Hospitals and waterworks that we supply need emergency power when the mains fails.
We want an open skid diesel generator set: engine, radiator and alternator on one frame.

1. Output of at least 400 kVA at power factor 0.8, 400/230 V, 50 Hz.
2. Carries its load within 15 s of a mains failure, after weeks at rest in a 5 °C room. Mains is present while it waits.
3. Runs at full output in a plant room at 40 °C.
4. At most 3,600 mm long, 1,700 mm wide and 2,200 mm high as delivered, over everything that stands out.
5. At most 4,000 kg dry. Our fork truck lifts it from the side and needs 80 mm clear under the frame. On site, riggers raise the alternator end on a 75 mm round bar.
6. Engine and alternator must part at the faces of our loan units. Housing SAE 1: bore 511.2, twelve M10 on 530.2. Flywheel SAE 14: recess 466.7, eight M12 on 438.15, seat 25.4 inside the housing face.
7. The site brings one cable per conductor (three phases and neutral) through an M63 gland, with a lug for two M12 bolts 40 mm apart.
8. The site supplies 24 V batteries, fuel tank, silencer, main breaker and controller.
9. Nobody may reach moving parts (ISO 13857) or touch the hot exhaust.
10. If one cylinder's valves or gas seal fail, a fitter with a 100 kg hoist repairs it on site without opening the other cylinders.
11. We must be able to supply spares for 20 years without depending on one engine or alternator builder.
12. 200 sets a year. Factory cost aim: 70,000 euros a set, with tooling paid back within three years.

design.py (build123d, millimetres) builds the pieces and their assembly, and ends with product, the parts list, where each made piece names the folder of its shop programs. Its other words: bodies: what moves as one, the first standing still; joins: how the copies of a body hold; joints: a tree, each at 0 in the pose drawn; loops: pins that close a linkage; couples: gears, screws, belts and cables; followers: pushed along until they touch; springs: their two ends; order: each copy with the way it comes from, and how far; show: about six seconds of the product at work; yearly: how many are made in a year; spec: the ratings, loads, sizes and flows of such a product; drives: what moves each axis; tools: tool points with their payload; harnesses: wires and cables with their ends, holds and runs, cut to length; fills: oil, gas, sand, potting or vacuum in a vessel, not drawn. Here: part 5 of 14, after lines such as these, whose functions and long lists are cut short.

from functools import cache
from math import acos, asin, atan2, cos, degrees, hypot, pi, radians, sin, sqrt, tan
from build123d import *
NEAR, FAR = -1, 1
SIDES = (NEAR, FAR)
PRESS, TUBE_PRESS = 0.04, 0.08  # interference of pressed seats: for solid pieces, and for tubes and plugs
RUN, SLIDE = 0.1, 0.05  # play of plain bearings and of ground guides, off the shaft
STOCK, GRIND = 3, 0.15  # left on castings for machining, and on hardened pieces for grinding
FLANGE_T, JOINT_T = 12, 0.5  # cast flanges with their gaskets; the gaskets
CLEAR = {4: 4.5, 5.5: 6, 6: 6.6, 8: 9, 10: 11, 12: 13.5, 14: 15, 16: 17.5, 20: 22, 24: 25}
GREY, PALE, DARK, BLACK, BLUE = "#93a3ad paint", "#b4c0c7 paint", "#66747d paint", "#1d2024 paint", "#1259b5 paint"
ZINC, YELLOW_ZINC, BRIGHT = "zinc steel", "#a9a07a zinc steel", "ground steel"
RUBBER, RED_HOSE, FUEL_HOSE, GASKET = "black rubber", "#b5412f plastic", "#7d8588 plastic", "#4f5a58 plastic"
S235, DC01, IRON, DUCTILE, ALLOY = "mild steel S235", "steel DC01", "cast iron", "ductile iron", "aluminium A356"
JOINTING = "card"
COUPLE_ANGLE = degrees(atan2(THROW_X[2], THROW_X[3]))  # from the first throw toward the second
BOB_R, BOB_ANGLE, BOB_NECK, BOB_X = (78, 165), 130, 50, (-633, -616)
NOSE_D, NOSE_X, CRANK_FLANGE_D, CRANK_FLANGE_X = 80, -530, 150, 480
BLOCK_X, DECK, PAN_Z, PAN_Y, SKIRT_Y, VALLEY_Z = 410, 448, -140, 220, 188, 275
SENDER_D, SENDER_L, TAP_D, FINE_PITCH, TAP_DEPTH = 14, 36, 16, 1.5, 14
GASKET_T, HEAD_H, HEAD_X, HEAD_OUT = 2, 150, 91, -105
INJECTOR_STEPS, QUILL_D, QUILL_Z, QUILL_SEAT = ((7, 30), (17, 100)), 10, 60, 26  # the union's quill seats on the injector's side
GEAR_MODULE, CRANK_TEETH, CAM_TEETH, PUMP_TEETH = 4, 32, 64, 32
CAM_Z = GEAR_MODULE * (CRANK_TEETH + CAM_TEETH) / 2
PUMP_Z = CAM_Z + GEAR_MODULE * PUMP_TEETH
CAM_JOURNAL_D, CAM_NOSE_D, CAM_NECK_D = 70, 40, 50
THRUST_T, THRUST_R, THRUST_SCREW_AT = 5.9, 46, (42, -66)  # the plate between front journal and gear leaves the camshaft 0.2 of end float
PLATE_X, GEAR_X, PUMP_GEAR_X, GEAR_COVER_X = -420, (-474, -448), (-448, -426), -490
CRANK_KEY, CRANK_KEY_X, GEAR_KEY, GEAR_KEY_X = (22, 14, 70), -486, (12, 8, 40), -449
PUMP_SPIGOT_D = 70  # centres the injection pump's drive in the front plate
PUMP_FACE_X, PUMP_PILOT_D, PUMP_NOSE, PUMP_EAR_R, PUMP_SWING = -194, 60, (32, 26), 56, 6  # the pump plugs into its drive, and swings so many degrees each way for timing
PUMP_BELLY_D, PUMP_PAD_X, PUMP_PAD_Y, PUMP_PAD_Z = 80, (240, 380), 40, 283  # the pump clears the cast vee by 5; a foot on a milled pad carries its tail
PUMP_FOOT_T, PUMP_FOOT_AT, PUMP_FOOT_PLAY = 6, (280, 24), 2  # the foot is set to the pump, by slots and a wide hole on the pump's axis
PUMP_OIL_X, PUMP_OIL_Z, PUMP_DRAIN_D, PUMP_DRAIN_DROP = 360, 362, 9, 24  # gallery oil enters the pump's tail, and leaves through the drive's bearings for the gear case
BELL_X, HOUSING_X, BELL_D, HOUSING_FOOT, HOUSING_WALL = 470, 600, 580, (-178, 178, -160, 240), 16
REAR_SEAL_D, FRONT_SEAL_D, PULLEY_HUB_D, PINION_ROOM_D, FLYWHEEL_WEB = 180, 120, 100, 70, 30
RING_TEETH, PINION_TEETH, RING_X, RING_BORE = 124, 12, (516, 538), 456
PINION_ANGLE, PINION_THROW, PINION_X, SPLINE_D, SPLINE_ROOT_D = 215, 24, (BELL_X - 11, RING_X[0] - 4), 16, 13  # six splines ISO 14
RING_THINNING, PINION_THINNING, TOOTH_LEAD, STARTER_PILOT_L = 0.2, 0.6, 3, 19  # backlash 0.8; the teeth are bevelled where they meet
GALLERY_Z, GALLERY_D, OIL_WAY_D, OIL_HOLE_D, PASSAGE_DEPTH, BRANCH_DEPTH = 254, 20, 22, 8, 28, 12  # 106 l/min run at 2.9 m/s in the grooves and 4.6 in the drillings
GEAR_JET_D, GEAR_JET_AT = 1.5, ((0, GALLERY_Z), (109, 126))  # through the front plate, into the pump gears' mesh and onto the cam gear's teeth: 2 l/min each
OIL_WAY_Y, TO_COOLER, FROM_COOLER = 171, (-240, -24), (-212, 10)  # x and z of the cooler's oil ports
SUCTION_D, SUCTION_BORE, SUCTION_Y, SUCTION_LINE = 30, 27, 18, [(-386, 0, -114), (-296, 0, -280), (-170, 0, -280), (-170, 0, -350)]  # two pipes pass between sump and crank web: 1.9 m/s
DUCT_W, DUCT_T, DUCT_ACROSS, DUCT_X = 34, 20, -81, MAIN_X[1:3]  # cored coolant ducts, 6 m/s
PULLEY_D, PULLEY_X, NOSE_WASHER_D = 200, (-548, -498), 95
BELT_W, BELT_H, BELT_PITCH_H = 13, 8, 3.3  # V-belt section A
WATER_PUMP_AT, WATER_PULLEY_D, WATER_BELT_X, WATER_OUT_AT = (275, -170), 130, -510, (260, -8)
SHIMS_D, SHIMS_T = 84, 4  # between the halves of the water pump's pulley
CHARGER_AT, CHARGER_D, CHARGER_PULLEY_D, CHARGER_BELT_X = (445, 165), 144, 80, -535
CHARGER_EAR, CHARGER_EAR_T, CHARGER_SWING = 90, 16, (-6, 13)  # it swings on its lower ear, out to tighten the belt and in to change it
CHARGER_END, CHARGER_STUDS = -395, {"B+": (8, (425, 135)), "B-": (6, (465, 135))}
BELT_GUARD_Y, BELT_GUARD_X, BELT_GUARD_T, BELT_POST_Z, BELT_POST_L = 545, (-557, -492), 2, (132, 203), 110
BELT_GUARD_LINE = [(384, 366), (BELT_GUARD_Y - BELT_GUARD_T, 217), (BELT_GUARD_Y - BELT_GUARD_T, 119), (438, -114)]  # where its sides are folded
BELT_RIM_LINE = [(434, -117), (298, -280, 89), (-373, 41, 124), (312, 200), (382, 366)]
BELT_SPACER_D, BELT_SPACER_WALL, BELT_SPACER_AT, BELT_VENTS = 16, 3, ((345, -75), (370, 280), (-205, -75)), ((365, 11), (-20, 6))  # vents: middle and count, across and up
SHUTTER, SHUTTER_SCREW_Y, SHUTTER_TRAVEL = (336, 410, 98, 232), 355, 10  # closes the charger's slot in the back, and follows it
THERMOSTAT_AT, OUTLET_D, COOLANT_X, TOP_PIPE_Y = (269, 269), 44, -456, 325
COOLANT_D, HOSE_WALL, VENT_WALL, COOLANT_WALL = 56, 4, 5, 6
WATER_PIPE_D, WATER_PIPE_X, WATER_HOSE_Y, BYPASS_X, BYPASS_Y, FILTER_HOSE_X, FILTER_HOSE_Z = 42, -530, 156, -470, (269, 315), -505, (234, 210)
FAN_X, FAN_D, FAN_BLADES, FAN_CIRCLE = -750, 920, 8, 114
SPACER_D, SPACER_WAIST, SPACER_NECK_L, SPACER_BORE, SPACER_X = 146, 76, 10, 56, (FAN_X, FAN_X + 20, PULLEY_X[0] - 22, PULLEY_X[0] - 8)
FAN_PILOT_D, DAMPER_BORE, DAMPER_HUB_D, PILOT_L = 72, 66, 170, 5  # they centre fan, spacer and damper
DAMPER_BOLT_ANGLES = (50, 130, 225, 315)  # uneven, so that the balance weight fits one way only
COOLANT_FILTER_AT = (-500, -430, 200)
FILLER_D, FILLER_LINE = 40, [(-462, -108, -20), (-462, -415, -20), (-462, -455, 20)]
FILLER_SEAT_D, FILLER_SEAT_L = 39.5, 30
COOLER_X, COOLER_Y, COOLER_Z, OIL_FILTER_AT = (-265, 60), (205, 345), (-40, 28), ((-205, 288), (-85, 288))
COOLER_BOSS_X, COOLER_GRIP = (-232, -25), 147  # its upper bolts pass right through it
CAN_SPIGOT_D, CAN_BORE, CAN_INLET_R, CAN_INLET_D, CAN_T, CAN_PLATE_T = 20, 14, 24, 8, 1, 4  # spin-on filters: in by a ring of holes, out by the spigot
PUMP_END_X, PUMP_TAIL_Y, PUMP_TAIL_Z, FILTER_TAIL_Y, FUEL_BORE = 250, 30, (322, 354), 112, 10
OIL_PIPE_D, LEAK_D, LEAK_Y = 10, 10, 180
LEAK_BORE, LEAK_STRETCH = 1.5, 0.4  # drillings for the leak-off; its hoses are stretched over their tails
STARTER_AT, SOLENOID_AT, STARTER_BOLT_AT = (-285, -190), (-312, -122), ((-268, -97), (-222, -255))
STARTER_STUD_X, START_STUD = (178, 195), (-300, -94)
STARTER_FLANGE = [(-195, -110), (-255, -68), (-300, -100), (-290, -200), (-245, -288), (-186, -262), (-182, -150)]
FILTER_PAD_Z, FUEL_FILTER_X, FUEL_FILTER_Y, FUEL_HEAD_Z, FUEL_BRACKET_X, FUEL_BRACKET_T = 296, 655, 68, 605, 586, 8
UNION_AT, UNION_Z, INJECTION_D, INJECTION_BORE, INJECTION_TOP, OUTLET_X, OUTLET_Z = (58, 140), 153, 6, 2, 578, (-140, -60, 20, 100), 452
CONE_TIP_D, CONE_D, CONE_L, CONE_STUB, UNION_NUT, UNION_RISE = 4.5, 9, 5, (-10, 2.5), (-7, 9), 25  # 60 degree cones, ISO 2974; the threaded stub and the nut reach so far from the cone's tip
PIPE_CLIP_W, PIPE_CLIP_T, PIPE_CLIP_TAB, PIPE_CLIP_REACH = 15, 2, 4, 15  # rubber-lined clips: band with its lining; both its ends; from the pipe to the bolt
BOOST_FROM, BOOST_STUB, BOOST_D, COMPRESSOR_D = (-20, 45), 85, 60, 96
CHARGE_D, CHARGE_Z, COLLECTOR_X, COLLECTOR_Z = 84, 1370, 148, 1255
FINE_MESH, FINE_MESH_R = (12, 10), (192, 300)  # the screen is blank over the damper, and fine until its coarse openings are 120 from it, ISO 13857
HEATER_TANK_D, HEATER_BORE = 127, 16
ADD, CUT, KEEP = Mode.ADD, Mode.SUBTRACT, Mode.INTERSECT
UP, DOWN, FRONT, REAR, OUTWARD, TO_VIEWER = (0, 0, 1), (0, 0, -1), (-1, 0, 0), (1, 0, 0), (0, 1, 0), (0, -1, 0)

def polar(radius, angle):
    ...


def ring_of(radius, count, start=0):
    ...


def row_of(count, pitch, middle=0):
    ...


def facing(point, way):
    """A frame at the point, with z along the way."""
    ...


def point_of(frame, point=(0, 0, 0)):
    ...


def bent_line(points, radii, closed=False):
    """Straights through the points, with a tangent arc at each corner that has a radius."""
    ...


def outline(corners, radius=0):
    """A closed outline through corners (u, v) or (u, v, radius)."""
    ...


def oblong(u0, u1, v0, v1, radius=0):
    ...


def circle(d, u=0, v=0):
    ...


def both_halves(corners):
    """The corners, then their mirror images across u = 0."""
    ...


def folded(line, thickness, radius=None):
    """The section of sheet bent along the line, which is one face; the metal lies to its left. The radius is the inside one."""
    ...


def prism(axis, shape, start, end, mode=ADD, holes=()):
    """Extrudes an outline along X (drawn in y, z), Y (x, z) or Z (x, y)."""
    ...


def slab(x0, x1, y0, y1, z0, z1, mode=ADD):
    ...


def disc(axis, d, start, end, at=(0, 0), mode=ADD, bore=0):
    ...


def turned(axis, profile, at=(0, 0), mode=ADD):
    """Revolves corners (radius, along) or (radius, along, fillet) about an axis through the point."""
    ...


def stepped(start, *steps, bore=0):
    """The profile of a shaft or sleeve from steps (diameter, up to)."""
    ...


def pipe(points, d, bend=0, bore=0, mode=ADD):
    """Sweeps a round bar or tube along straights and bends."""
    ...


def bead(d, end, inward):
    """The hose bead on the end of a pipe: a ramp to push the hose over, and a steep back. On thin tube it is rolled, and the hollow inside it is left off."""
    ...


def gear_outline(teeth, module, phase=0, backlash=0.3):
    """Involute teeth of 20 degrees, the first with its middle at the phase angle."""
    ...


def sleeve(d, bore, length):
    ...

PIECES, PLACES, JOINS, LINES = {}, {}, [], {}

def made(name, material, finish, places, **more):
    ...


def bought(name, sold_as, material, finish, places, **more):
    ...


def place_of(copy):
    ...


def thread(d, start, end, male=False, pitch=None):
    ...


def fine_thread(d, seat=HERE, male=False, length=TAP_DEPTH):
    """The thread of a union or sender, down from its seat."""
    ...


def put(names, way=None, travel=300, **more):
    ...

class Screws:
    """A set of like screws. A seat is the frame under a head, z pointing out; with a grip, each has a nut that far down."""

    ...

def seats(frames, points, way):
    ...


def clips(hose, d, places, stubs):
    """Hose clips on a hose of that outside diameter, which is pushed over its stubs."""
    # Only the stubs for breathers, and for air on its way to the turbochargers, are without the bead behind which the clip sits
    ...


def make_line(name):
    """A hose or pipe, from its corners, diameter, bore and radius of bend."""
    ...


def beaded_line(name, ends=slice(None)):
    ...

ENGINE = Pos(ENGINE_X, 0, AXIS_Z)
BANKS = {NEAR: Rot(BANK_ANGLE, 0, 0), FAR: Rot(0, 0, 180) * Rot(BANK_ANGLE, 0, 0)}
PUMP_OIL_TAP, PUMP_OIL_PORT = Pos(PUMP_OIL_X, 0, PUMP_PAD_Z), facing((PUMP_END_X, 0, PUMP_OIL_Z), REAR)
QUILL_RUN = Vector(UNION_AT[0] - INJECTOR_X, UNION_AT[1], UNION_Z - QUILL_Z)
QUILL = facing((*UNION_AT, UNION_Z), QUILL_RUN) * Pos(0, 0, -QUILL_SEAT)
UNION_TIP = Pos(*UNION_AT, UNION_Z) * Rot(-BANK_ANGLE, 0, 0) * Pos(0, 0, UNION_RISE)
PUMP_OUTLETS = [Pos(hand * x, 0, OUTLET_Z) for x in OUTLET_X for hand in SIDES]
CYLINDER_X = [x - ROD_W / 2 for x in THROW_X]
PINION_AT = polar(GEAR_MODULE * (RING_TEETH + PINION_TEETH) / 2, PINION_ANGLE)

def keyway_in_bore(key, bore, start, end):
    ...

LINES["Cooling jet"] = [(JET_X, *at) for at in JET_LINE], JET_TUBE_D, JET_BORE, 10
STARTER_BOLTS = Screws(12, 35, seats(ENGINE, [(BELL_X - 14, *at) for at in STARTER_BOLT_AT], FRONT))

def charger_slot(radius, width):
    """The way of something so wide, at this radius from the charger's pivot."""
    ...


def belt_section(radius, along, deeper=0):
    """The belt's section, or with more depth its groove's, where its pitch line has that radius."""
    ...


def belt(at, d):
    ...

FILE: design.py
def make_charger_belt():
    return belt(CHARGER_AT, CHARGER_PULLEY_D)


def pulley_profile():
    return stepped(PULLEY_X[0] - PILOT_L, (PULLEY_D + 2 * BELT_PITCH_H, PULLEY_X[1]), (PULLEY_HUB_D, GEAR_X[0]), bore=NOSE_D)


def pulley_recess():
    """For the damper's hub, then for the washer."""
    return stepped(PULLEY_X[0] - PILOT_L, (DAMPER_HUB_D, PULLEY_X[0]), (NOSE_WASHER_D + 1, NOSE_X - 1))


def make_crank_pulley():
    with BuildPart() as pulley:
        turned("X", pulley_profile())
        for x in (WATER_BELT_X, CHARGER_BELT_X):
            turned("X", belt_section(PULLEY_D / 2, x, 3), mode=CUT)
        turned("X", pulley_recess(), mode=CUT)
        keyway_in_bore(CRANK_KEY, NOSE_D, NOSE_X - 1, GEAR_X[0])
        DAMPER_BOLTS.blind(pulley, ENGINE)
    return pulley.part


def make_damper():
    x, bore, hub = PULLEY_X[0], DAMPER_BORE / 2, (DAMPER_HUB_D - RUN) / 2
    with BuildPart() as damper:
        turned("X", [(bore, x), (hub, x), (hub, x - 27), (160, x - 27, 4), (160, x - 62, 4), (78, x - 62), (78, x - 8), (bore, x - 8)])
        DAMPER_BOLTS.clear(damper, ENGINE)
    return damper.part


def make_nose_washer():
    return sleeve(NOSE_WASHER_D, CLEAR[NOSE_BOLT.d], NOSE_X - 1 - PULLEY_X[0])

def spacer_body(stock=0):
    front, inner_front, inner_rear, rear = SPACER_X
    rim, waist = SPACER_D / 2 + stock, SPACER_WAIST / 2 + stock
    with BuildPart() as body:
        turned("X", [(0, front - stock), (rim, front - stock), (rim, inner_front + stock), (waist, inner_front + stock, stock), (waist, inner_rear - stock, stock), (rim, inner_rear - stock), (rim, rear + stock), (0, rear + stock)])
        disc("X", SPACER_WAIST + 2 * STOCK, inner_front + SPACER_NECK_L, inner_rear - SPACER_NECK_L)  # left as cast
        prism("X", bob_outline(), *BOB_X)
        disc("X", FAN_PILOT_D - RUN + 2 * stock, front, front - PILOT_L - stock)
        disc("X", DAMPER_BORE - RUN + 2 * stock, rear, rear + PILOT_L + stock)
    return body.part


def bob_outline():
    """The front balance weight: a sector, on a neck that passes between two of the damper's bolts."""
    (inner, outer), neck = BOB_R, BOB_NECK / 2
    flank = [(neck, -SPACER_BORE / 2 + 6), (neck, -inner), polar(inner + 32, BOB_ANGLE / 2 - 90), polar(outer, BOB_ANGLE / 2 - 90)]
    corners = both_halves(flank[::-1])
    return Wire([*bent_line(corners, [0, 10, 10, 0, 0, 10, 10, 0]).edges(), Edge.make_three_point_arc(corners[-1], (0, -outer), corners[0])]).rotate(Axis.Z, COUPLE_ANGLE)


def make_fan_spacer():
    body = spacer_body()
    with BuildPart() as spacer:
        add(body)
        disc("X", SPACER_BORE, SPACER_X[0] - PILOT_L, SPACER_X[-1] + PILOT_L, mode=CUT)
        DAMPER_BOLTS.clear(spacer, ENGINE)
        FAN_BOLTS.tap(spacer, ENGINE)
    return spacer.part


def make_fan():
    def chord(radius, width, angle):
        return Pos(FAN_X - 18, 0, radius) * Rot(0, 0, angle) * Face(oblong(-2.5, 2.5, -width / 2, width / 2))

    with BuildPart() as fan:
        blade = loft([chord(125, 95, 38), chord(FAN_D / 2, 170, 24)], ruled=True, mode=Mode.PRIVATE)
        turned("X", [(FAN_PILOT_D / 2, FAN_X), (110, FAN_X), (110, FAN_X + 16), (140, FAN_X + 16), (140, FAN_X - 52), (110, FAN_X - 52), (110, FAN_X - 6), (FAN_PILOT_D / 2, FAN_X - 6)])
        with Locations(*[Rot(360 * k / FAN_BLADES, 0, 0) for k in range(FAN_BLADES)]):
            add(blade)
        disc("X", FAN_D, FAN_X - 80, FAN_X + 40, mode=KEEP)
        FAN_BOLTS.clear(fan, ENGINE)
    return fan.part


def ears(middle, points, thickness=FLANGE_T):
    """Feet on the front plate, from a unit's middle out to its bolts."""
    for y, z in points:
        with Locations(Pos(0, *middle) * Rot(degrees(atan2(z - middle[1], y - middle[0])), 0, 0)):
            prism("X", oblong(0, hypot(y - middle[0], z - middle[1]) + 12, -13, 13, 11), PLATE_X - thickness, PLATE_X)


def make_water_pump():
    y, z = WATER_PUMP_AT
    with BuildPart() as case:
        turned("X", [(0, PLATE_X), (72, PLATE_X), (72, GEAR_COVER_X, 14), (0, GEAR_COVER_X)], WATER_PUMP_AT)
        ears(WATER_PUMP_AT, WATER_PUMP_FEET)
        outlet = [(COOLANT_X, WATER_OUT_AT[0], z + 40), (COOLANT_X, *WATER_OUT_AT), (-375, *WATER_OUT_AT)]
        pipe(outlet, COOLANT_D, 32)
        disc("Z", COOLANT_D, z - 125, z, (COOLANT_X, y))
        disc("Y", HEATER_BORE, y - 105, y, (COOLANT_X, z - 30))
        disc("Z", HEATER_BORE, z, z + 95, (BYPASS_X, BYPASS_Y[1]))
        disc("Z", HEATER_BORE - 4, z, z + 95, (BYPASS_X, BYPASS_Y[1]), CUT)
        disc("X", 124, PLATE_X - 8, GEAR_COVER_X + 16, WATER_PUMP_AT, CUT)
        pipe(outlet, COOLANT_D - 8, 32, mode=CUT)
        disc("Z", COOLANT_D - 8, z - 125, z, (COOLANT_X, y), CUT)
        disc("Y", HEATER_BORE - 4, y - 105, y, (COOLANT_X, z - 30), CUT)
        disc("X", 20 + RUN, GEAR_COVER_X, COOLANT_X, WATER_PUMP_AT, CUT)
        for d, end, inward in ((COOLANT_D, outlet[-1], FRONT), (COOLANT_D, (COOLANT_X, y, z - 125), UP), (HEATER_BORE, (COOLANT_X, y - 105, z - 30), OUTWARD), (HEATER_BORE, (BYPASS_X, BYPASS_Y[1], z + 95), DOWN)):
            bead(d, end, inward)
        ACCESSORY_BOLTS.clear(case, ENGINE)
    return case.part


def make_water_pump_rotor():
    with BuildPart() as rotor:
        turned("X", stepped(WATER_BELT_X - 11, (WATER_PULLEY_D + 2 * BELT_PITCH_H, WATER_BELT_X + 11), (40, GEAR_COVER_X - RUN), (20, GEAR_COVER_X + 16 + RUN), (112, GEAR_COVER_X + 20)))
        turned("X", belt_section(WATER_PULLEY_D / 2, WATER_BELT_X, 3), mode=CUT)
        disc("X", WATER_PULLEY_D, WATER_BELT_X - SHIMS_T / 2, WATER_BELT_X + SHIMS_T / 2, mode=CUT, bore=SHIMS_D)
        with Locations(*[(0, *at) for at in ring_of(SHIMS_D / 2 - 12, 3, 90)]):  # nuts of the pulley's loose half
            prism("X", ring_of(7.5, 6), WATER_BELT_X - 18, WATER_BELT_X - 11)
        with Locations(*[Rot(60 * k, 0, 0) for k in range(6)]):
            slab(GEAR_COVER_X + 20, PLATE_X - 24, -2, 2, 18, 55)
    return rotor.part


def make_charger():
    with BuildPart() as case:
        turned("X", [(0, CHARGER_END), (CHARGER_D / 2, CHARGER_END, 14), (CHARGER_D / 2, -520, 18), (0, -520)], CHARGER_AT)
        ears(CHARGER_AT, [CHARGER_PIVOT])
        ears(CHARGER_AT, [CHARGER_CLAMP], CHARGER_EAR_T)
        for d, at in CHARGER_STUDS.values():
            disc("X", d, CHARGER_END, CHARGER_END + 16, at)
        turned("X", stepped(-520, (20 + RUN, -500), (96, -420)), CHARGER_AT, CUT)
        with Locations(*[Pos(0, *CHARGER_AT) * Rot(30 * k + 15, 0, 0) for k in range(12)]):  # cooling slots
            slab(-521, -485, -5, 5, 56, CHARGER_D, CUT)
        ACCESSORY_BOLTS.clear(case, ENGINE)
        TENSION_BOLT.tap(case, ENGINE)
    return case.part


def make_charger_rotor():
    with BuildPart() as rotor:
        turned("X", stepped(CHARGER_BELT_X - 11, (CHARGER_PULLEY_D + 2 * BELT_PITCH_H, CHARGER_BELT_X + 11), (34, -520 - RUN), (20, RUN - 500), (95, -422)))
        turned("X", belt_section(CHARGER_PULLEY_D / 2, CHARGER_BELT_X, 3), mode=CUT)
    return rotor.part


def make_belt_guard():
    """Its face covers the charger's pulley, which stands outside the fan's screen."""
    (front, rear), t, corners = BELT_GUARD_X, BELT_GUARD_T, [Vector(0, *corner) for corner in BELT_GUARD_LINE]
    with BuildPart() as guard:
        prism("X", [*BELT_GUARD_LINE, (351, 285, 6)], front, front + t)
        for start, end in zip(corners, corners[1:]):
            with Locations(Plane(origin=start, x_dir=REAR, z_dir=end - start)):
                prism("Z", folded([(front, 1), (front, -2 * t), (rear, -2 * t)], t), t, (end - start).length - t)
        slab(rear, PLATE_X - 2, BELT_GUARD_Y, BELT_GUARD_Y + t, *BELT_POST_Z)  # closes the way between its posts
    return guard.part


def make_belt_rim():
    with BuildPart() as rim:
        prism("X", folded(BELT_RIM_LINE, BELT_GUARD_T, 6), BELT_GUARD_X[0], BELT_BACK_X)
    return rim.part


def make_belt_back():
    (y, columns), (z, rows), (pitch, hole), (ear_y, ear_z) = *BELT_VENTS, FINE_MESH, BELT_SPACER_AT[-1]
    notch = [(BELT_GUARD_Y - inset, BELT_POST_Z[k] + 12 * SIDES[k]) for k, inset in ((1, 2), (1, 40), (0, 40), (0, 2))]
    holes = [circle(PULLEY_HUB_D + 12), circle(WATER_PULLEY_D + 10, *WATER_PUMP_AT), *[slot(u, v, (hole, hole)) for u in row_of(columns, pitch, y) for v in row_of(rows, pitch, z)]]
    with BuildPart() as back:
        prism("X", [*folded(BELT_RIM_LINE, BELT_GUARD_T, 6)[len(BELT_RIM_LINE):][::-1], *notch], BELT_BACK_X, BELT_GUARD_X[1], holes=holes)
        prism("X", outline([(-95, 65), (ear_y - 24, ear_z - 12, 14), (-20, -105)]), BELT_BACK_X, BELT_GUARD_X[1])  # reaches past the gear cover to the near spacer
        prism("X", charger_slot(CHARGER_EAR, CHARGER_D + 4), BELT_BACK_X, BELT_GUARD_X[1], CUT)
        BELT_BACK_SCREWS.clear(back, ENGINE)
        SHUTTER_SCREWS.tap(back, ENGINE)
    return back.part


def make_belt_shutter():
    half = CLEAR[SHUTTER_SCREWS.d] / 2
    slots = [oblong(y - SHUTTER_TRAVEL - half, y + half, z - half, z + half, 2) for y, z in SHUTTER_SCREW_AT]
    with BuildPart() as shutter:
        prism("X", oblong(*SHUTTER, 3), BELT_BACK_X - BELT_GUARD_T, BELT_BACK_X, holes=slots)
        disc("X", CHARGER_D + 4, BELT_BACK_X - BELT_GUARD_T, BELT_BACK_X, CHARGER_AT, CUT)
    return shutter.part


def make_belt_spacer():
    return sleeve(BELT_SPACER_D, BELT_SPACER_D - 2 * BELT_SPACER_WALL, PLATE_X - BELT_GUARD_X[1])


def make_belt_post():
    with BuildPart() as post:
        slab(-10, 10, -10, 10, 0, BELT_POST_L)
        BELT_POST_BOLTS.blind(post, place_of("Belt post-1"))
    return post.part


def make_thermostat():
    y, z = THERMOSTAT_AT
    with BuildPart() as housing:
        ears(THERMOSTAT_AT, THERMOSTAT_FEET)
        for wall, mode in ((0, ADD), (4, CUT)):
            turned("X", [(0, PLATE_X), (42 - 2 * wall, PLATE_X), (42 - 2 * wall, WATER_PIPE_X - 30 + wall, 8 - wall), (0, WATER_PIPE_X - 30 + wall)], THERMOSTAT_AT, mode)
            pipe([(COOLANT_X, y, z), (COOLANT_X, TOP_PIPE_Y, z), (COOLANT_X, TOP_PIPE_Y, z + 85)], COOLANT_D - 2 * wall, 34, mode=mode)
            disc("Y", WATER_PIPE_D - 2 * wall, WATER_HOSE_Y + 30, y, (WATER_PIPE_X, z), mode)
            disc("Z", HEATER_BORE - wall, z - 110, z, (BYPASS_X, BYPASS_Y[0]), mode)
            for level, onward in zip(FILTER_HOSE_Z, ((FILTER_HOSE_X, y, z), (BYPASS_X, y, FILTER_HOSE_Z[1]))):  # tails to the filter and back
                pipe([(FILTER_HOSE_X, y - 75, level), (FILTER_HOSE_X, y - 40, level), onward], FUEL_BORE - wall, 12, mode=mode)
        bead(COOLANT_D, (COOLANT_X, TOP_PIPE_Y, z + 85), DOWN)
        bead(WATER_PIPE_D, (WATER_PIPE_X, WATER_HOSE_Y + 30, z), OUTWARD)
        bead(HEATER_BORE, (BYPASS_X, BYPASS_Y[0], z - 110), UP)
        for level in FILTER_HOSE_Z:
            bead(FUEL_BORE, (FILTER_HOSE_X, y - 75, level), OUTWARD)
        OUTLET_BOLTS.clear(housing, ENGINE)
    return housing.part


def make_water_pipe():
    return beaded_line("Water pipe", slice(1, None))


def make_water_flange():
    y, z = THERMOSTAT_AT
    with BuildPart() as flange:
        prism("X", [(u - y, v + z, r) for u, v, r in ((-84, 0, 17), (0, -43, 35), (84, 0, 17), (0, 43, 35))], PLATE_X - FLANGE_T, PLATE_X, holes=[circle(WATER_PIPE_D + 0.2, -y, z)])
        OUTLET_BOLTS.clear(flange, ENGINE)
    return flange.part


def filter_can(d, length):
    """A spin-on filter, hanging from z = 0: can, base plate and centre tube."""
    radius, hub, floor = d / 2, CAN_SPIGOT_D / 2, CAN_T - length
    with BuildPart() as can:
        turned("Z", [(0, -length), (radius, -length, 12), (radius, -10), (radius + 1.5, -10), (radius + 1.5, 0), (hub, 0), (hub, floor), (0, floor)])
        turned("Z", [(hub + 4, floor), (radius - 12, floor), (radius - CAN_T, 12 - length), (radius - CAN_T, -CAN_PLATE_T), (hub + 4, -CAN_PLATE_T)], mode=CUT)  # without its paper
        with PolarLocations(CAN_INLET_R, 6):
            disc("Z", CAN_INLET_D, -CAN_PLATE_T, 0, mode=CUT)
        for z in row_of(3, length / 5, -length / 2):
            disc("X", CAN_INLET_D + 2, -CAN_SPIGOT_D, CAN_SPIGOT_D, (0, z), CUT)
    return can.part


def can_ports(seat, rise):
    """In a filter's head: the groove over a can's inlet holes, and the bore of its spigot."""
    disc("Z", 2 * CAN_INLET_R + 12, seat, seat + 6, mode=CUT, bore=2 * CAN_INLET_R - 12)
    disc("Z", CAN_BORE, seat - 16, seat + rise, mode=CUT)


def make_coolant_filter():
    return filter_can(90, 105)


def make_oil_filter():
    return filter_can(108, 230)


def make_fuel_filter():
    return filter_can(112, 182)


def make_coolant_filter_head():
    x, y, z = COOLANT_FILTER_AT
    with BuildPart() as head:
        turned("Z", stepped(z - 16, (CAN_SPIGOT_D, z), (80, z + 12), (50, z + 38), (20, z + 56)), (x, y))
        slab(x, PLATE_X, y - 20, y + 20, z + 8, z + 36)
        ears((y, z + 22), COOLANT_FILTER_FEET)
        for level, start in zip(FILTER_HOSE_Z, (y, y + CAN_INLET_R - 3)):
            disc("Y", FUEL_BORE, y, y + 68, (FILTER_HOSE_X, level))
            disc("Y", FUEL_BORE - 4, start, y + 68, (FILTER_HOSE_X, level), CUT)
            bead(FUEL_BORE, (FILTER_HOSE_X, y + 68, level), TO_VIEWER)
        disc("Z", FUEL_BORE - 5, z, FILTER_HOSE_Z[1], (FILTER_HOSE_X, y + CAN_INLET_R), CUT)
        with Locations((x, y)):
            can_ports(z, 40)
        ACCESSORY_BOLTS.clear(head, ENGINE)
    return head.part


def make_filler_pipe():
    (x, y, z), tube = FILLER_LINE[0], make_line("Filler pipe")
    with BuildPart() as filler:
        add(tube)
        disc("Y", FILLER_D + 1, y - FILLER_SEAT_L, y, (x, z), CUT, FILLER_SEAT_D + TUBE_PRESS)  # ground for its press fit
    return filler.part


def make_filler_cap():
    with BuildPart() as cap:
        turned("Z", [(20, -12), (34, -12), (34, 6, 4), (0, 6), (0, 0), (20, 0)])
        with PolarLocations(0, 2, angular_range=180):
            slab(-30, 30, -4, 4, 6, 14)
    return cap.part


def make_oil_cooler():
    (inner, outer), (seat, top), (first, y), (last, _) = COOLER_Y, COOLER_Z, *OIL_FILTER_AT
    with BuildPart() as cooler:
        prism("X", [(inner, seat - 35), (inner + FLANGE_T, seat - 35), (inner + FLANGE_T, seat), (outer, seat), (outer, top, 25), (inner, top)], *COOLER_X)
        disc("X", COOLANT_D, COOLER_X[0] - 35, COOLER_X[0], WATER_OUT_AT)
        bead(COOLANT_D, (COOLER_X[0] - 35, *WATER_OUT_AT), REAR)
        with Locations(*COOLER_THROUGH_BOLTS.seen_from(ENGINE)):
            disc("Z", 19, -40, 0)
        disc("X", COOLANT_D - 8, COOLER_X[0] - 35, COOLER_X[0] + 9, WATER_OUT_AT, CUT)
        water = row_of(2, DUCT_W, WATER_OUT_AT[1])
        prism("Z", oblong(COOLER_X[0] + 4, COOLER_X[1] - 15, inner + 38, outer - 25, 4), *water, CUT, [circle(CAN_SPIGOT_D + 2, *at) for at in OIL_FILTER_AT])
        for x in DUCT_X:
            slab(x - DUCT_T / 2, x + DUCT_T / 2, inner, WATER_OUT_AT[0], *water, CUT)
        for at in (TO_COOLER, FROM_COOLER):
            disc("Y", OIL_WAY_D, inner, inner + 32, at, CUT)
        with Locations(*OIL_FILTER_AT):
            disc("Z", CAN_SPIGOT_D, seat - 16, seat)
            can_ports(seat, top - seat - 8)
        under, over = [oblong(first - ahead, last + 48, inner + 14, y + 36, 10) for ahead in (48, 14)]  # oil passes under the water to the filters, and over it back; one pair of plates
        prism("Z", under, seat + 3, seat + 13, CUT, [circle(2 * CAN_INLET_R - 20, *at) for at in OIL_FILTER_AT])
        prism("Z", over, top - 17, top - 5, CUT)
        disc("Z", OIL_WAY_D - 2, seat + 3, TO_COOLER[1], (TO_COOLER[0], inner + 25), CUT)
        for screws in (COOLER_BOLTS, COOLER_THROUGH_BOLTS):
            screws.clear(cooler, ENGINE)
    return cooler.part


def make_starter():
    with BuildPart() as case:
        prism("X", outline(STARTER_FLANGE, 18), BELL_X - 14, BELL_X)
        turned("X", [(0, 195), (52, 195, 10), (52, 235), (56, 235), (56, 395), (59, 395), (59, 405), (54, 405), (54, 425), (59, 425), (59, BELL_X - 8), (0, BELL_X - 8)], STARTER_AT)
        turned("X", [(0, 178), (22, 178), (22, 195), (33, 195, 5), (33, 330, 5), (0, 330)], SOLENOID_AT)
        for x, at in zip(STARTER_STUD_X, (SOLENOID_AT, STARTER_AT)):
            disc("X", 10, x - 18, x, at)
        disc("X", 5, STARTER_STUD_X[1] - 12, STARTER_STUD_X[1] + 5, START_STUD)
        disc("X", PINION_ROOM_D - SLIDE, BELL_X - 14, BELL_X + STARTER_PILOT_L, PINION_AT)  # centres it in the housing
        turned("X", stepped(PINION_X[0] - 2, (26 + RUN, PINION_X[0] - 1), (SPLINE_D + RUN, PINION_X[0]), (32, PINION_X[0] + 4 + PINION_THROW), (22 + RUN, BELL_X + STARTER_PILOT_L)), PINION_AT, CUT)  # without its gears and clutch
        STARTER_BOLTS.clear(case, ENGINE)
    return case.part


def splines(play=0):
    return [polar((d - play) / 2, 60 * k + angle) for k in range(6) for d, angle in ((SPLINE_ROOT_D, -16), (SPLINE_D, -13), (SPLINE_D, 13), (SPLINE_ROOT_D, 16))]


def make_starter_shaft():
    back, face = PINION_X
    with BuildPart() as shaft:
        turned("X", stepped(back - 2, (26, back - 1 - RUN), (SPLINE_D, back)))
        prism("X", splines(RUN), back, face - 4)
    return shaft.part


def make_starter_pinion():
    back, face = PINION_X
    with BuildPart() as pinion:
        turned("X", stepped(back, (31, back + 4), (22, face)))
        prism("X", gear_outline(PINION_TEETH, GEAR_MODULE, PINION_ANGLE + 180, PINION_THINNING), face - 22, face)
        with Locations(*[Rot(PINION_ANGLE + 90 + 360 * k / PINION_TEETH, 0, 0) for k in range(PINION_TEETH)]):  # each tooth is pointed, and turns the pinion into a gap
            prism("Z", [(face + 1, 5), (face - 5, 5), (face - 0.2, 0), (face - 5, -5), (face + 1, -5)], GEAR_MODULE * (PINION_TEETH / 2 - 1.2), PINION_ROOM_D / 2, CUT)
        prism("X", splines(), back, face, CUT)
    return pinion.part


def pump_flange(ear):
    return outline([(y, PUMP_Z + z) for y, z in both_halves([(24, -40), (PUMP_EAR_R + 13, -ear), (PUMP_EAR_R + 13, ear), (24, 40)])], 10)


def pump_splines(play=0):
    return [polar((PUMP_NOSE[0] - depth - play) / 2, 60 * k + angle) for k in range(6) for depth, angle in ((6, -14), (0, -11), (0, 11), (6, 14))]  # six splines ISO 14


def on_cone(d):
    """The corner (radius, height) at which an injection pipe's cone is so wide."""
    return d / 2, (d - CONE_TIP_D) / 2 / tan(radians(30))


def cone_stub():
    low, top = CONE_STUB
    turned("Z", [(INJECTION_BORE / 2, low), (SENDER_D / 2, low), (SENDER_D / 2, top), (CONE_TIP_D / 2 + top * tan(radians(30)), top), on_cone(INJECTION_BORE)])


def make_pump_drive():
    with BuildPart() as case:
        prism("X", outline(both_halves([(38, 280), (70, 316), (70, 390)]), 8), -BLOCK_X, 14 - BLOCK_X)
        turned("X", stepped(PLATE_X, (PUMP_SPIGOT_D - SLIDE, -BLOCK_X), (76, PUMP_FACE_X)), (0, PUMP_Z))
        prism("X", pump_flange(17), PUMP_FACE_X - FLANGE_T, PUMP_FACE_X)
        for middle in (0, 180):
            arc = Edge.make_three_point_arc(*[Vector(0, PUMP_Z) + polar(PUMP_EAR_R, angle) for angle in row_of(3, PUMP_SWING, middle)])
            prism("X", Wire(arc).offset_2d(CLEAR[TIMING_BOLTS.d] / 2), PUMP_FACE_X - FLANGE_T, PUMP_FACE_X, CUT)
        turned("X", stepped(PLATE_X, (CAM_NOSE_D + RUN, -380), (52, -360), (44 + RUN, PUMP_FACE_X - 10), (PUMP_PILOT_D, PUMP_FACE_X)), (0, PUMP_Z), CUT)
        disc("X", PUMP_DRAIN_D + 2, PLATE_X, PUMP_FACE_X, (0, PUMP_Z - PUMP_DRAIN_DROP), CUT)
        PUMP_BOLTS.tap(case, ENGINE)
    return case.part


def make_pump_drive_shaft():
    with BuildPart() as shaft:
        turned("X", stepped(PUMP_GEAR_X[0] + 2, (CAM_NOSE_D + PRESS, RUN - 380), (50, -360 - RUN), (44, PUMP_FACE_X - 10)))
        slab(PUMP_GEAR_X[0] + 2, PUMP_GEAR_X[1], -6, 6, 0, CAM_NOSE_D / 2 + 3)
        prism("X", pump_splines(), PUMP_FACE_X - 12 - PUMP_NOSE[1], PUMP_FACE_X, CUT)
    return shaft.part


def make_injection_pump():
    with BuildPart() as case:
        prism("X", pump_flange(10), PUMP_FACE_X, -180)
        turned("X", stepped(PUMP_FACE_X - 8, (PUMP_PILOT_D - SLIDE, -180), (PUMP_BELLY_D, 170)), (0, PUMP_Z))
        prism("X", oblong(-38, 38, PUMP_Z, OUTLET_Z - 20, 8), -180, 170)
        prism("X", oblong(-55, 55, 300, 430, 20), 170, PUMP_END_X)  # governor actuator and lift pump
        with Locations(*[(0, side * PUMP_TAIL_Y, z) for side in SIDES for z in PUMP_TAIL_Z]):
            disc("X", FUEL_BORE, PUMP_END_X, PUMP_END_X + 24)
        for side in SIDES:
            for z in PUMP_TAIL_Z:
                bead(FUEL_BORE, (PUMP_END_X + 24, side * PUMP_TAIL_Y, z), FRONT)
        for z, turn in zip(PUMP_TAIL_Z, (PUMP_END_X - 40, OUTLET_X[0] - 20)):  # through the lift pump, and along the elements to the overflow
            pipe([(x, y, z) for y, x in both_halves([(PUMP_TAIL_Y, PUMP_END_X + 24), (PUMP_TAIL_Y, turn)])], FUEL_BORE - 3, FUEL_BORE, mode=CUT)
        with Locations(*PUMP_OUTLETS):
            prism("Z", ring_of(11, 6), -20, CONE_STUB[0])
            cone_stub()
        with Locations(PUMP_OIL_PORT):  # oil passes a restrictor into the cam chamber, which is a plain way here
            turned("Z", stepped(-24, (GEAR_JET_D, -TAP_DEPTH - 2), (SENDER_D, 0)), mode=CUT)
        pipe([(PUMP_END_X - 24, 0, PUMP_OIL_Z), (-150, 0, PUMP_OIL_Z), (-150, 0, PUMP_Z)], PUMP_DRAIN_D, PUMP_DRAIN_D, mode=CUT)
        disc("X", PUMP_DRAIN_D, PUMP_FACE_X - 8, -140, (0, PUMP_Z - PUMP_DRAIN_DROP), CUT)
        turned("X", stepped(PUMP_FACE_X - 8, (CAM_NOSE_D + RUN, -160), (52, -140)), (0, PUMP_Z), CUT)
        for screws in (TIMING_BOLTS, PUMP_TAIL_BOLT):
            screws.tap(case, ENGINE)
    return case.part


def make_pump_foot():
    (x, y), hole, top = PUMP_FOOT_AT, CLEAR[PUMP_FOOT_BOLTS.d] / 2, PUMP_Z + 17
    with BuildPart() as foot:
        prism("Y", folded([(PUMP_END_X, top), (PUMP_END_X, PUMP_PAD_Z), (x + 16, PUMP_PAD_Z)], PUMP_FOOT_T), -y - 13, y + 13)
        for side in SIDES:  # it passes between the fuel hoses
            slab(PUMP_END_X, x - 14, side * 16, side * (y + 13), PUMP_PAD_Z, top, CUT)
            prism("Z", oblong(x - hole - PUMP_FOOT_PLAY, x + hole + PUMP_FOOT_PLAY, side * y - hole, side * y + hole, 4), PUMP_PAD_Z, PUMP_PAD_Z + PUMP_FOOT_T, CUT)
        disc("X", CLEAR[PUMP_TAIL_BOLT.d] + PUMP_FOOT_PLAY, PUMP_END_X, x, (0, PUMP_Z), CUT)
    return foot.part


def make_injection_pump_shaft():
    with BuildPart() as shaft:
        turned("X", stepped(PUMP_FACE_X - 10, (CAM_NOSE_D, RUN - 160), (50, -140 - RUN)))
        prism("X", pump_splines(SLIDE), PUMP_FACE_X - 10 - PUMP_NOSE[1], PUMP_FACE_X - 10)
    return shaft.part


def injection_line(k):
    x, start = CYLINDER_X[k] + UNION_AT[0], OUTLET_X[k]
    _, y, z = point_of(BANKS[NEAR], (0, UNION_AT[1], DECK + GASKET_T + UNION_Z))
    return [(start, 0, OUTLET_Z), (start, 0, OUTLET_Z + 36), (start, -95, OUTLET_Z + 36), (x, -160, INJECTION_TOP), (x, y, INJECTION_TOP), (x, y, z + UNION_RISE)], INJECTION_D, INJECTION_BORE, 15


def injection_pipe(name):
    (first, *_, last), tube = LINES[name][0], make_line(name)
    with BuildPart() as line:
        add(tube)
        with Locations(first, last):
            disc("Z", CONE_D, 0, CONE_L, mode=CUT)
            turned("Z", [(INJECTION_BORE / 2, 0), on_cone(CONE_TIP_D), on_cone(CONE_D), (CONE_D / 2, CONE_L), (INJECTION_BORE / 2, CONE_L)])
    return line.part


def make_union_nut():
    with BuildPart() as nut:
        prism("Z", ring_of(9.8, 6), *UNION_NUT)
        turned("Z", stepped(UNION_NUT[0], (SENDER_D, CONE_L), (INJECTION_D + 0.4, UNION_NUT[1])), mode=CUT)
    return nut.part


def pipe_clip(d, tab=PIPE_CLIP_TAB):
    """Its bolt stands on the origin; the pipe runs along y."""
    middle, half = d / 2 + PIPE_CLIP_T, PIPE_CLIP_W / 2
    with BuildPart() as clip:
        prism("Z", oblong(-half, PIPE_CLIP_REACH, -half, half), 0, tab, holes=[circle(CLEAR[6])])
        disc("Y", 2 * middle, -half, half, (PIPE_CLIP_REACH, middle))
        disc("Y", d, -half, half, (PIPE_CLIP_REACH, middle), CUT)
    return clip.part


def make_injection_clip():
    return pipe_clip(INJECTION_D)


def make_injection_pipe_a():
    return injection_pipe("Injection pipe A")


def make_injection_pipe_b():
    return injection_pipe("Injection pipe B")


def make_injection_pipe_c():
    return injection_pipe("Injection pipe C")


def make_injection_pipe_d():
    return injection_pipe("Injection pipe D")


def make_fuel_union():
    tip, leak_off = QUILL_SEAT - QUILL_RUN.length + 6, Vector(UNION_AT[0], UNION_AT[1] + 8.5, UNION_Z)
    with BuildPart() as union:
        with Locations(QUILL):
            turned("Z", [(0, tip), (2, tip), *stepped(tip + 6, (QUILL_D, -TAP_DEPTH), (SENDER_D, 0), (20, QUILL_SEAT + 11))[1:]])
            prism("Z", ring_of(12.7, 6), 0, 10)
            disc("Z", 2.5, tip, QUILL_SEAT + 2, mode=CUT)
        disc("Y", 4 + LEAK_STRETCH, UNION_AT[1] + 6, UNION_AT[1] + 30, (UNION_AT[0], UNION_Z))  # leak-off tail
        with Locations(UNION_TIP):
            prism("Z", ring_of(9, 6), 6 - UNION_RISE, CONE_STUB[0])
            cone_stub()
            disc("Z", INJECTION_BORE, -UNION_RISE, CONE_STUB[0], mode=CUT)
        pipe([leak_off - QUILL_RUN.normalized() * 50, leak_off, leak_off + (0, 25, 0)], LEAK_BORE, LEAK_BORE, mode=CUT)  # from the gap round the quill
    return union.part


def make_filter_bracket():
    with BuildPart() as bracket:
        prism("Y", folded([(BELL_X + 22, FILTER_PAD_Z), (FUEL_BRACKET_X, FILTER_PAD_Z), (FUEL_BRACKET_X, FUEL_HEAD_Z + 45)], FUEL_BRACKET_T, 12), -60, 60)
        for screws in (FILTER_BRACKET_BOLTS, FUEL_HEAD_BOLTS, STAY_BOLT):
            screws.clear(bracket, ENGINE)
    return bracket.part


def make_fuel_filter_head():
    z, gallery = FUEL_HEAD_Z, (FUEL_FILTER_X, FUEL_HEAD_Z + 26)
    with BuildPart() as head:
        slab(FUEL_BRACKET_X, FUEL_FILTER_X, -55, 55, z + 4, z + 42)
        disc("Y", 30, -125, 125, gallery)
        with Locations(*[(FUEL_FILTER_X, side * FUEL_FILTER_Y) for side in SIDES]):
            turned("Z", stepped(z - 16, (CAN_SPIGOT_D, z), (108, z + 14), (44, z + 44)))
            prism("Z", ring_of(11, 6), z + 44, z + 60)
            disc("X", LEAK_D / 2 + LEAK_STRETCH, -32, 0, (0, z + 53))
            can_ports(z, 34)
            disc("Z", CAN_INLET_D, z, gallery[1], (0, -CAN_INLET_R), CUT)
        disc("Y", 12, -FUEL_FILTER_Y, FUEL_FILTER_Y, (FUEL_FILTER_X, z + 53))  # gathers the leak-off for the return; it has no way to the filters
        disc("Y", LEAK_D / 2 + LEAK_STRETCH, FUEL_FILTER_Y, FUEL_FILTER_Y + 32, (FUEL_FILTER_X, z + 53))
        disc("Y", 2 * LEAK_BORE + 0.5, -FUEL_FILTER_Y - 3, FUEL_FILTER_Y + 32, (FUEL_FILTER_X, z + 53), CUT)
        for side in SIDES:
            disc("X", 2 * LEAK_BORE, FUEL_FILTER_X - 32, FUEL_FILTER_X, (side * FUEL_FILTER_Y, z + 53), CUT)
        with Locations(*[(0, side * FILTER_TAIL_Y, gallery[1]) for side in SIDES]):
            disc("X", FUEL_BORE, FUEL_FILTER_X - 66, FUEL_FILTER_X)
            disc("X", FUEL_BORE - 3, FUEL_FILTER_X - 66, FUEL_FILTER_X, mode=CUT)
        for side in SIDES:
            bead(FUEL_BORE, (FUEL_FILTER_X - 66, side * FILTER_TAIL_Y, gallery[1]), REAR)
        for start, end in ((-FILTER_TAIL_Y, -FUEL_FILTER_Y - CAN_INLET_R), (-FUEL_FILTER_Y, FUEL_FILTER_Y - CAN_INLET_R), (FUEL_FILTER_Y, FILTER_TAIL_Y)):  # through one filter, then the other
            disc("Y", FUEL_BORE, start - 5, end + 5, gallery, CUT)
        FUEL_HEAD_BOLTS.tap(head, ENGINE)
    return head.part


def hose_d(bore):
    return bore + 2 * (COOLANT_WALL if bore == COOLANT_D else HOSE_WALL)


def hose_joint(name, middle, way, stubs):
    """A straight hose, clipped over the two stubs that end in it."""
    bore, length, finish = HOSES[name]
    frame = facing(middle, way)
    hose, = bought(name, f"silicone hose {bore} x {length}", "silicone", finish, frame * Pos(0, 0, -length / 2))
    bands = clips(hose, hose_d(bore), [frame * Pos(0, 0, hand * (length / 2 - 10)) * Rot(0, 0, 45) for hand in SIDES], stubs)
    return put([hose], in_place="threaded") + put(bands, in_place="opened")


def make_hose(name):
    bore, length, _ = HOSES[name]
    return sleeve(hose_d(bore), bore, length)


HOSES = {"Pump hose": (WATER_PIPE_D, 130, RUBBER), "Delivery hose": (COOLANT_D, 130, RUBBER), "Coolant hose": (COOLANT_D, 70, RUBBER), "Boost hose": (BOOST_D, 54, RED_HOSE), "Charge hose": (CHARGE_D, 60, PALE), "Cooler hose": (CHARGE_D, 130, RED_HOSE)}
WATER_PUMP_FEET, THERMOSTAT_FEET = ((342, -112), (340, -232), (208, -232)), ((212, 285), (285, 208))
CHARGER_PIVOT, CHARGER_CLAMP = [(CHARGER_AT[0], CHARGER_AT[1] + hand * CHARGER_EAR) for hand in SIDES]
COOLANT_FILTER_FEET = [(COOLANT_FILTER_AT[1] + hand * 45, COOLANT_FILTER_AT[2] + 22) for hand in SIDES]
WATER_FLANGE_FEET = [(hand * 44 - THERMOSTAT_AT[0], THERMOSTAT_AT[1]) for hand in SIDES]
PLATE_BOLTS = Screws(10, 25, seats(ENGINE, [(PLATE_X, *at) for at in (*both_halves([(160, -105), (85, 255)]), (140, -55), (175, 85), (78, 125))], FRONT))
LONG_COVER_AT, OUTLET_FEET = both_halves([(116, 40), (154, 150), (154, 235)]), [*THERMOSTAT_FEET, *WATER_FLANGE_FEET]  # these pass through the plate, and clamp it to the block along the oil ways and round the coolant's outlets
JACKET_BOLT_AT = LONG_COVER_AT[2:4] + OUTLET_FEET
LONG_COVER_BOLTS = Screws(8, 35, seats(ENGINE, [(PLATE_X - FLANGE_T, *at) for at in LONG_COVER_AT], FRONT), kind="Cap screw")
OUTLET_BOLTS = Screws(8, 35, seats(ENGINE, [(PLATE_X - FLANGE_T, *at) for at in OUTLET_FEET], FRONT), kind="Cap screw")
PUMP_BOLTS = Screws(10, 20, seats(ENGINE, [(PLATE_X, side * y, z) for side in SIDES for y, z in ((55, 335), (35, 370))], FRONT))
TIMING_BOLTS = Screws(12, 25, seats(ENGINE, [(PUMP_FACE_X - FLANGE_T, side * PUMP_EAR_R, PUMP_Z) for side in SIDES], FRONT))
GEAR_COVER_BOLTS = Screws(8, 20, seats(ENGINE, [(PLATE_X - FLANGE_T, *at) for at in both_halves([(55, -117), (86, 347), (0, 405)])], FRONT), kind="Cap screw")

OIL_PUMP_BOLTS = Screws(8, 35, seats(ENGINE, [(GEAR_X[1] + 2, *at) for at in ring_of(80, 4, 45)], FRONT), kind="Cap screw")
SUCTION_SCREWS = Screws(8, 20, seats(ENGINE, [(PLATE_X, side * 46, -92) for side in SIDES], FRONT), kind="Cap screw")
ACCESSORY_BOLTS = Screws(8, 20, seats(ENGINE, [(PLATE_X - FLANGE_T, *at) for at in (*WATER_PUMP_FEET, CHARGER_PIVOT, *COOLANT_FILTER_FEET)], FRONT), kind="Cap screw")
TENSION_BOLT = Screws(10, 25, seats(ENGINE, [(-BLOCK_X, *CHARGER_CLAMP)], REAR), kind="Flange bolt")
BELT_POST_BOLTS = Screws(10, 25, seats(ENGINE, [(-BLOCK_X, BELT_GUARD_Y - 10, z) for z in BELT_POST_Z], REAR))
BELT_BACK_X, SHUTTER_SCREW_AT = BELT_GUARD_X[1] - BELT_GUARD_T, [(SHUTTER_SCREW_Y, z) for z in row_of(2, 112, CHARGER_AT[1])]
BELT_BACK_SCREWS = Screws(8, 100, seats(ENGINE, [(BELT_BACK_X, *at) for at in BELT_SPACER_AT], FRONT), kind="Cap screw")
SHUTTER_SCREWS = Screws(5.5, 13, seats(ENGINE, [(BELT_BACK_X - BELT_GUARD_T, *at) for at in SHUTTER_SCREW_AT], FRONT), kind="Sheet screw")
THRUST_SCREWS = Screws(8, 35, seats(ENGINE, [(PLATE_X - THRUST_T, y, CAM_Z + z) for y, z in both_halves([THRUST_SCREW_AT])], FRONT), kind="Cap screw")
PUMP_FOOT_BOLTS = Screws(8, 16, seats(ENGINE, [(PUMP_FOOT_AT[0], side * PUMP_FOOT_AT[1], PUMP_PAD_Z + PUMP_FOOT_T) for side in SIDES], UP))
PUMP_TAIL_BOLT = Screws(10, 25, seats(ENGINE, [(PUMP_END_X + PUMP_FOOT_T, 0, PUMP_Z)], REAR), kind="Flange bolt")
NOSE_BOLT = Screws(24, 60, seats(ENGINE, [(PULLEY_X[0], 0, 0)], FRONT))
DAMPER_BOLTS = Screws(12, 45, seats(ENGINE, [(PULLEY_X[0] - 22, *polar(FAN_CIRCLE / 2, COUPLE_ANGLE + angle)) for angle in DAMPER_BOLT_ANGLES], FRONT))
FAN_BOLTS = Screws(12, 25, seats(ENGINE, [(FAN_X - 6, *at) for at in ring_of(FAN_CIRCLE / 2, 4)], FRONT))
COOLER_BOLTS = Screws(10, 25, seats(ENGINE, [(x, COOLER_Y[0] + FLANGE_T, COOLER_Z[0] - 20) for x in row_of(2, 285, sum(COOLER_X) / 2)], OUTWARD))
COOLER_THROUGH_BOLTS = Screws(10, 160, seats(ENGINE, [(x, COOLER_Y[0] + COOLER_GRIP, COOLER_Z[1] - 10) for x in COOLER_BOSS_X], OUTWARD))
FILTER_BRACKET_BOLTS = Screws(10, 25, seats(ENGINE, [(530, y, FILTER_PAD_Z + FUEL_BRACKET_T) for y in (-40, 40)], UP))
FUEL_HEAD_BOLTS = Screws(10, 25, seats(ENGINE, [(FUEL_BRACKET_X - FUEL_BRACKET_T, y, FUEL_HEAD_Z + 24) for y in (-38, 38)], FRONT))


def spigot(x, y, z):
    return thread(CAN_SPIGOT_D, (x, y, z), (x, y, z - 16), True, FINE_PITCH)


LINES |= {"Suction pipe": (SUCTION_LINE, SUCTION_D, SUCTION_BORE, 45), "Filler pipe": (FILLER_LINE, FILLER_D, FILLER_D - 6, 80), **{f"Injection pipe {letter}": injection_line(k) for k, letter in enumerate("ABCD")}}
LINES["Water pipe"] = [(x, y, THERMOSTAT_AT[1]) for x, y in ((PLATE_X - 3, -THERMOSTAT_AT[0]), (WATER_PIPE_X, -THERMOSTAT_AT[0]), (WATER_PIPE_X, WATER_HOSE_Y - 30))], WATER_PIPE_D, WATER_PIPE_D - 4, 80
CAN_THREAD = [fine_thread(CAN_SPIGOT_D, length=20)]
made("Front plate", S235, DARK, ENGINE)  # it is bedded in sealant, as are thermostat, water flange, suction neck and oil cooler
made("Gear cover gasket", JOINTING, GASKET, ENGINE)
made("Gear cover", ALLOY, DARK, ENGINE)
OIL_PUMP, WATER_PUMP = "crank-mounted internal gear oil pump, 130 l/min, relief 6 bar", "belt-driven centrifugal water pump, 500 l/min, with split pulley and shims that tighten the belt"
CHARGER, STARTER = "self-exciting charging alternator 28 V 55 A with regulator", "reduction starter motor 24 V 6.6 kW with solenoid"
INJECTION_PUMP, PUMP_DRIVE = "flange-mounted in-line injection pump, 8 elements, with lift pump and 24 V governor actuator", "injection pump drive: bearing housing with slotted flange and splined shaft"
bought("Oil pump", OIL_PUMP, IRON, IRON, ENGINE, grams=2200)
bought("Oil pump rotor", OIL_PUMP, "steel", BRIGHT, ENGINE, grams=750)
made("Suction neck", S235, "steel", ENGINE)
made("Suction pipe", S235, "steel", [ENGINE * Pos(0, side * SUCTION_Y, 0) for side in SIDES])
bought("Strainer", "oil suction strainer 140 for two 30 pipes", DC01, "steel", ENGINE * Pos(SUCTION_LINE[-1]) * Pos(0, 0, 10))
made("Crank pulley", "steel C45", BLACK, ENGINE)
made("Nose washer", "steel C45", "blackened steel", ENGINE * facing((PULLEY_X[0], 0, 0), REAR))
bought("Damper", "viscous torsional damper 320", "steel", BLACK, ENGINE, grams=16000)
made("Fan spacer", DUCTILE, BLACK, ENGINE)
bought("Fan", "pusher fan wheel 920, 8 blades", "PA6-GF30", "black plastic", ENGINE, grams=7500)
bought("Water pump", WATER_PUMP, IRON, DARK, ENGINE, grams=6500)
bought("Water pump rotor", WATER_PUMP, "steel", BLACK, ENGINE * Pos(0, *WATER_PUMP_AT), grams=2600)
bought("Charger", CHARGER, "aluminium", "aluminium", ENGINE, grams=4200, threads=[thread(TENSION_BOLT.d, (PLATE_X, *CHARGER_CLAMP), (PLATE_X - CHARGER_EAR_T, *CHARGER_CLAMP))])
bought("Charger rotor", CHARGER, "steel", BLACK, ENGINE * Pos(0, *CHARGER_AT), grams=2800)
for name, x, at, length in (("Water belt", WATER_BELT_X, WATER_PUMP_AT, 1140), ("Charger belt", CHARGER_BELT_X, CHARGER_AT, 1367)):
    bought(name, f"cogged V-belt AX, 13 x 8, inside length {length}", "rubber", RUBBER, ENGINE * Location(Plane(origin=(x, 0, 0), x_dir=(0, *at), z_dir=REAR)), flexible=True)
made("Belt guard", DC01, YELLOW_ZINC, ENGINE)
for name in ("Belt back", "Belt rim", "Belt shutter"):
    made(name, DC01, BLACK, ENGINE)
made("Belt spacer", S235, BLACK, seats(ENGINE, [(PLATE_X, *at) for at in BELT_SPACER_AT], FRONT))
made("Belt post", S235, YELLOW_ZINC, seats(ENGINE, [(PLATE_X, BELT_GUARD_Y - 10, z) for z in BELT_POST_Z], FRONT))
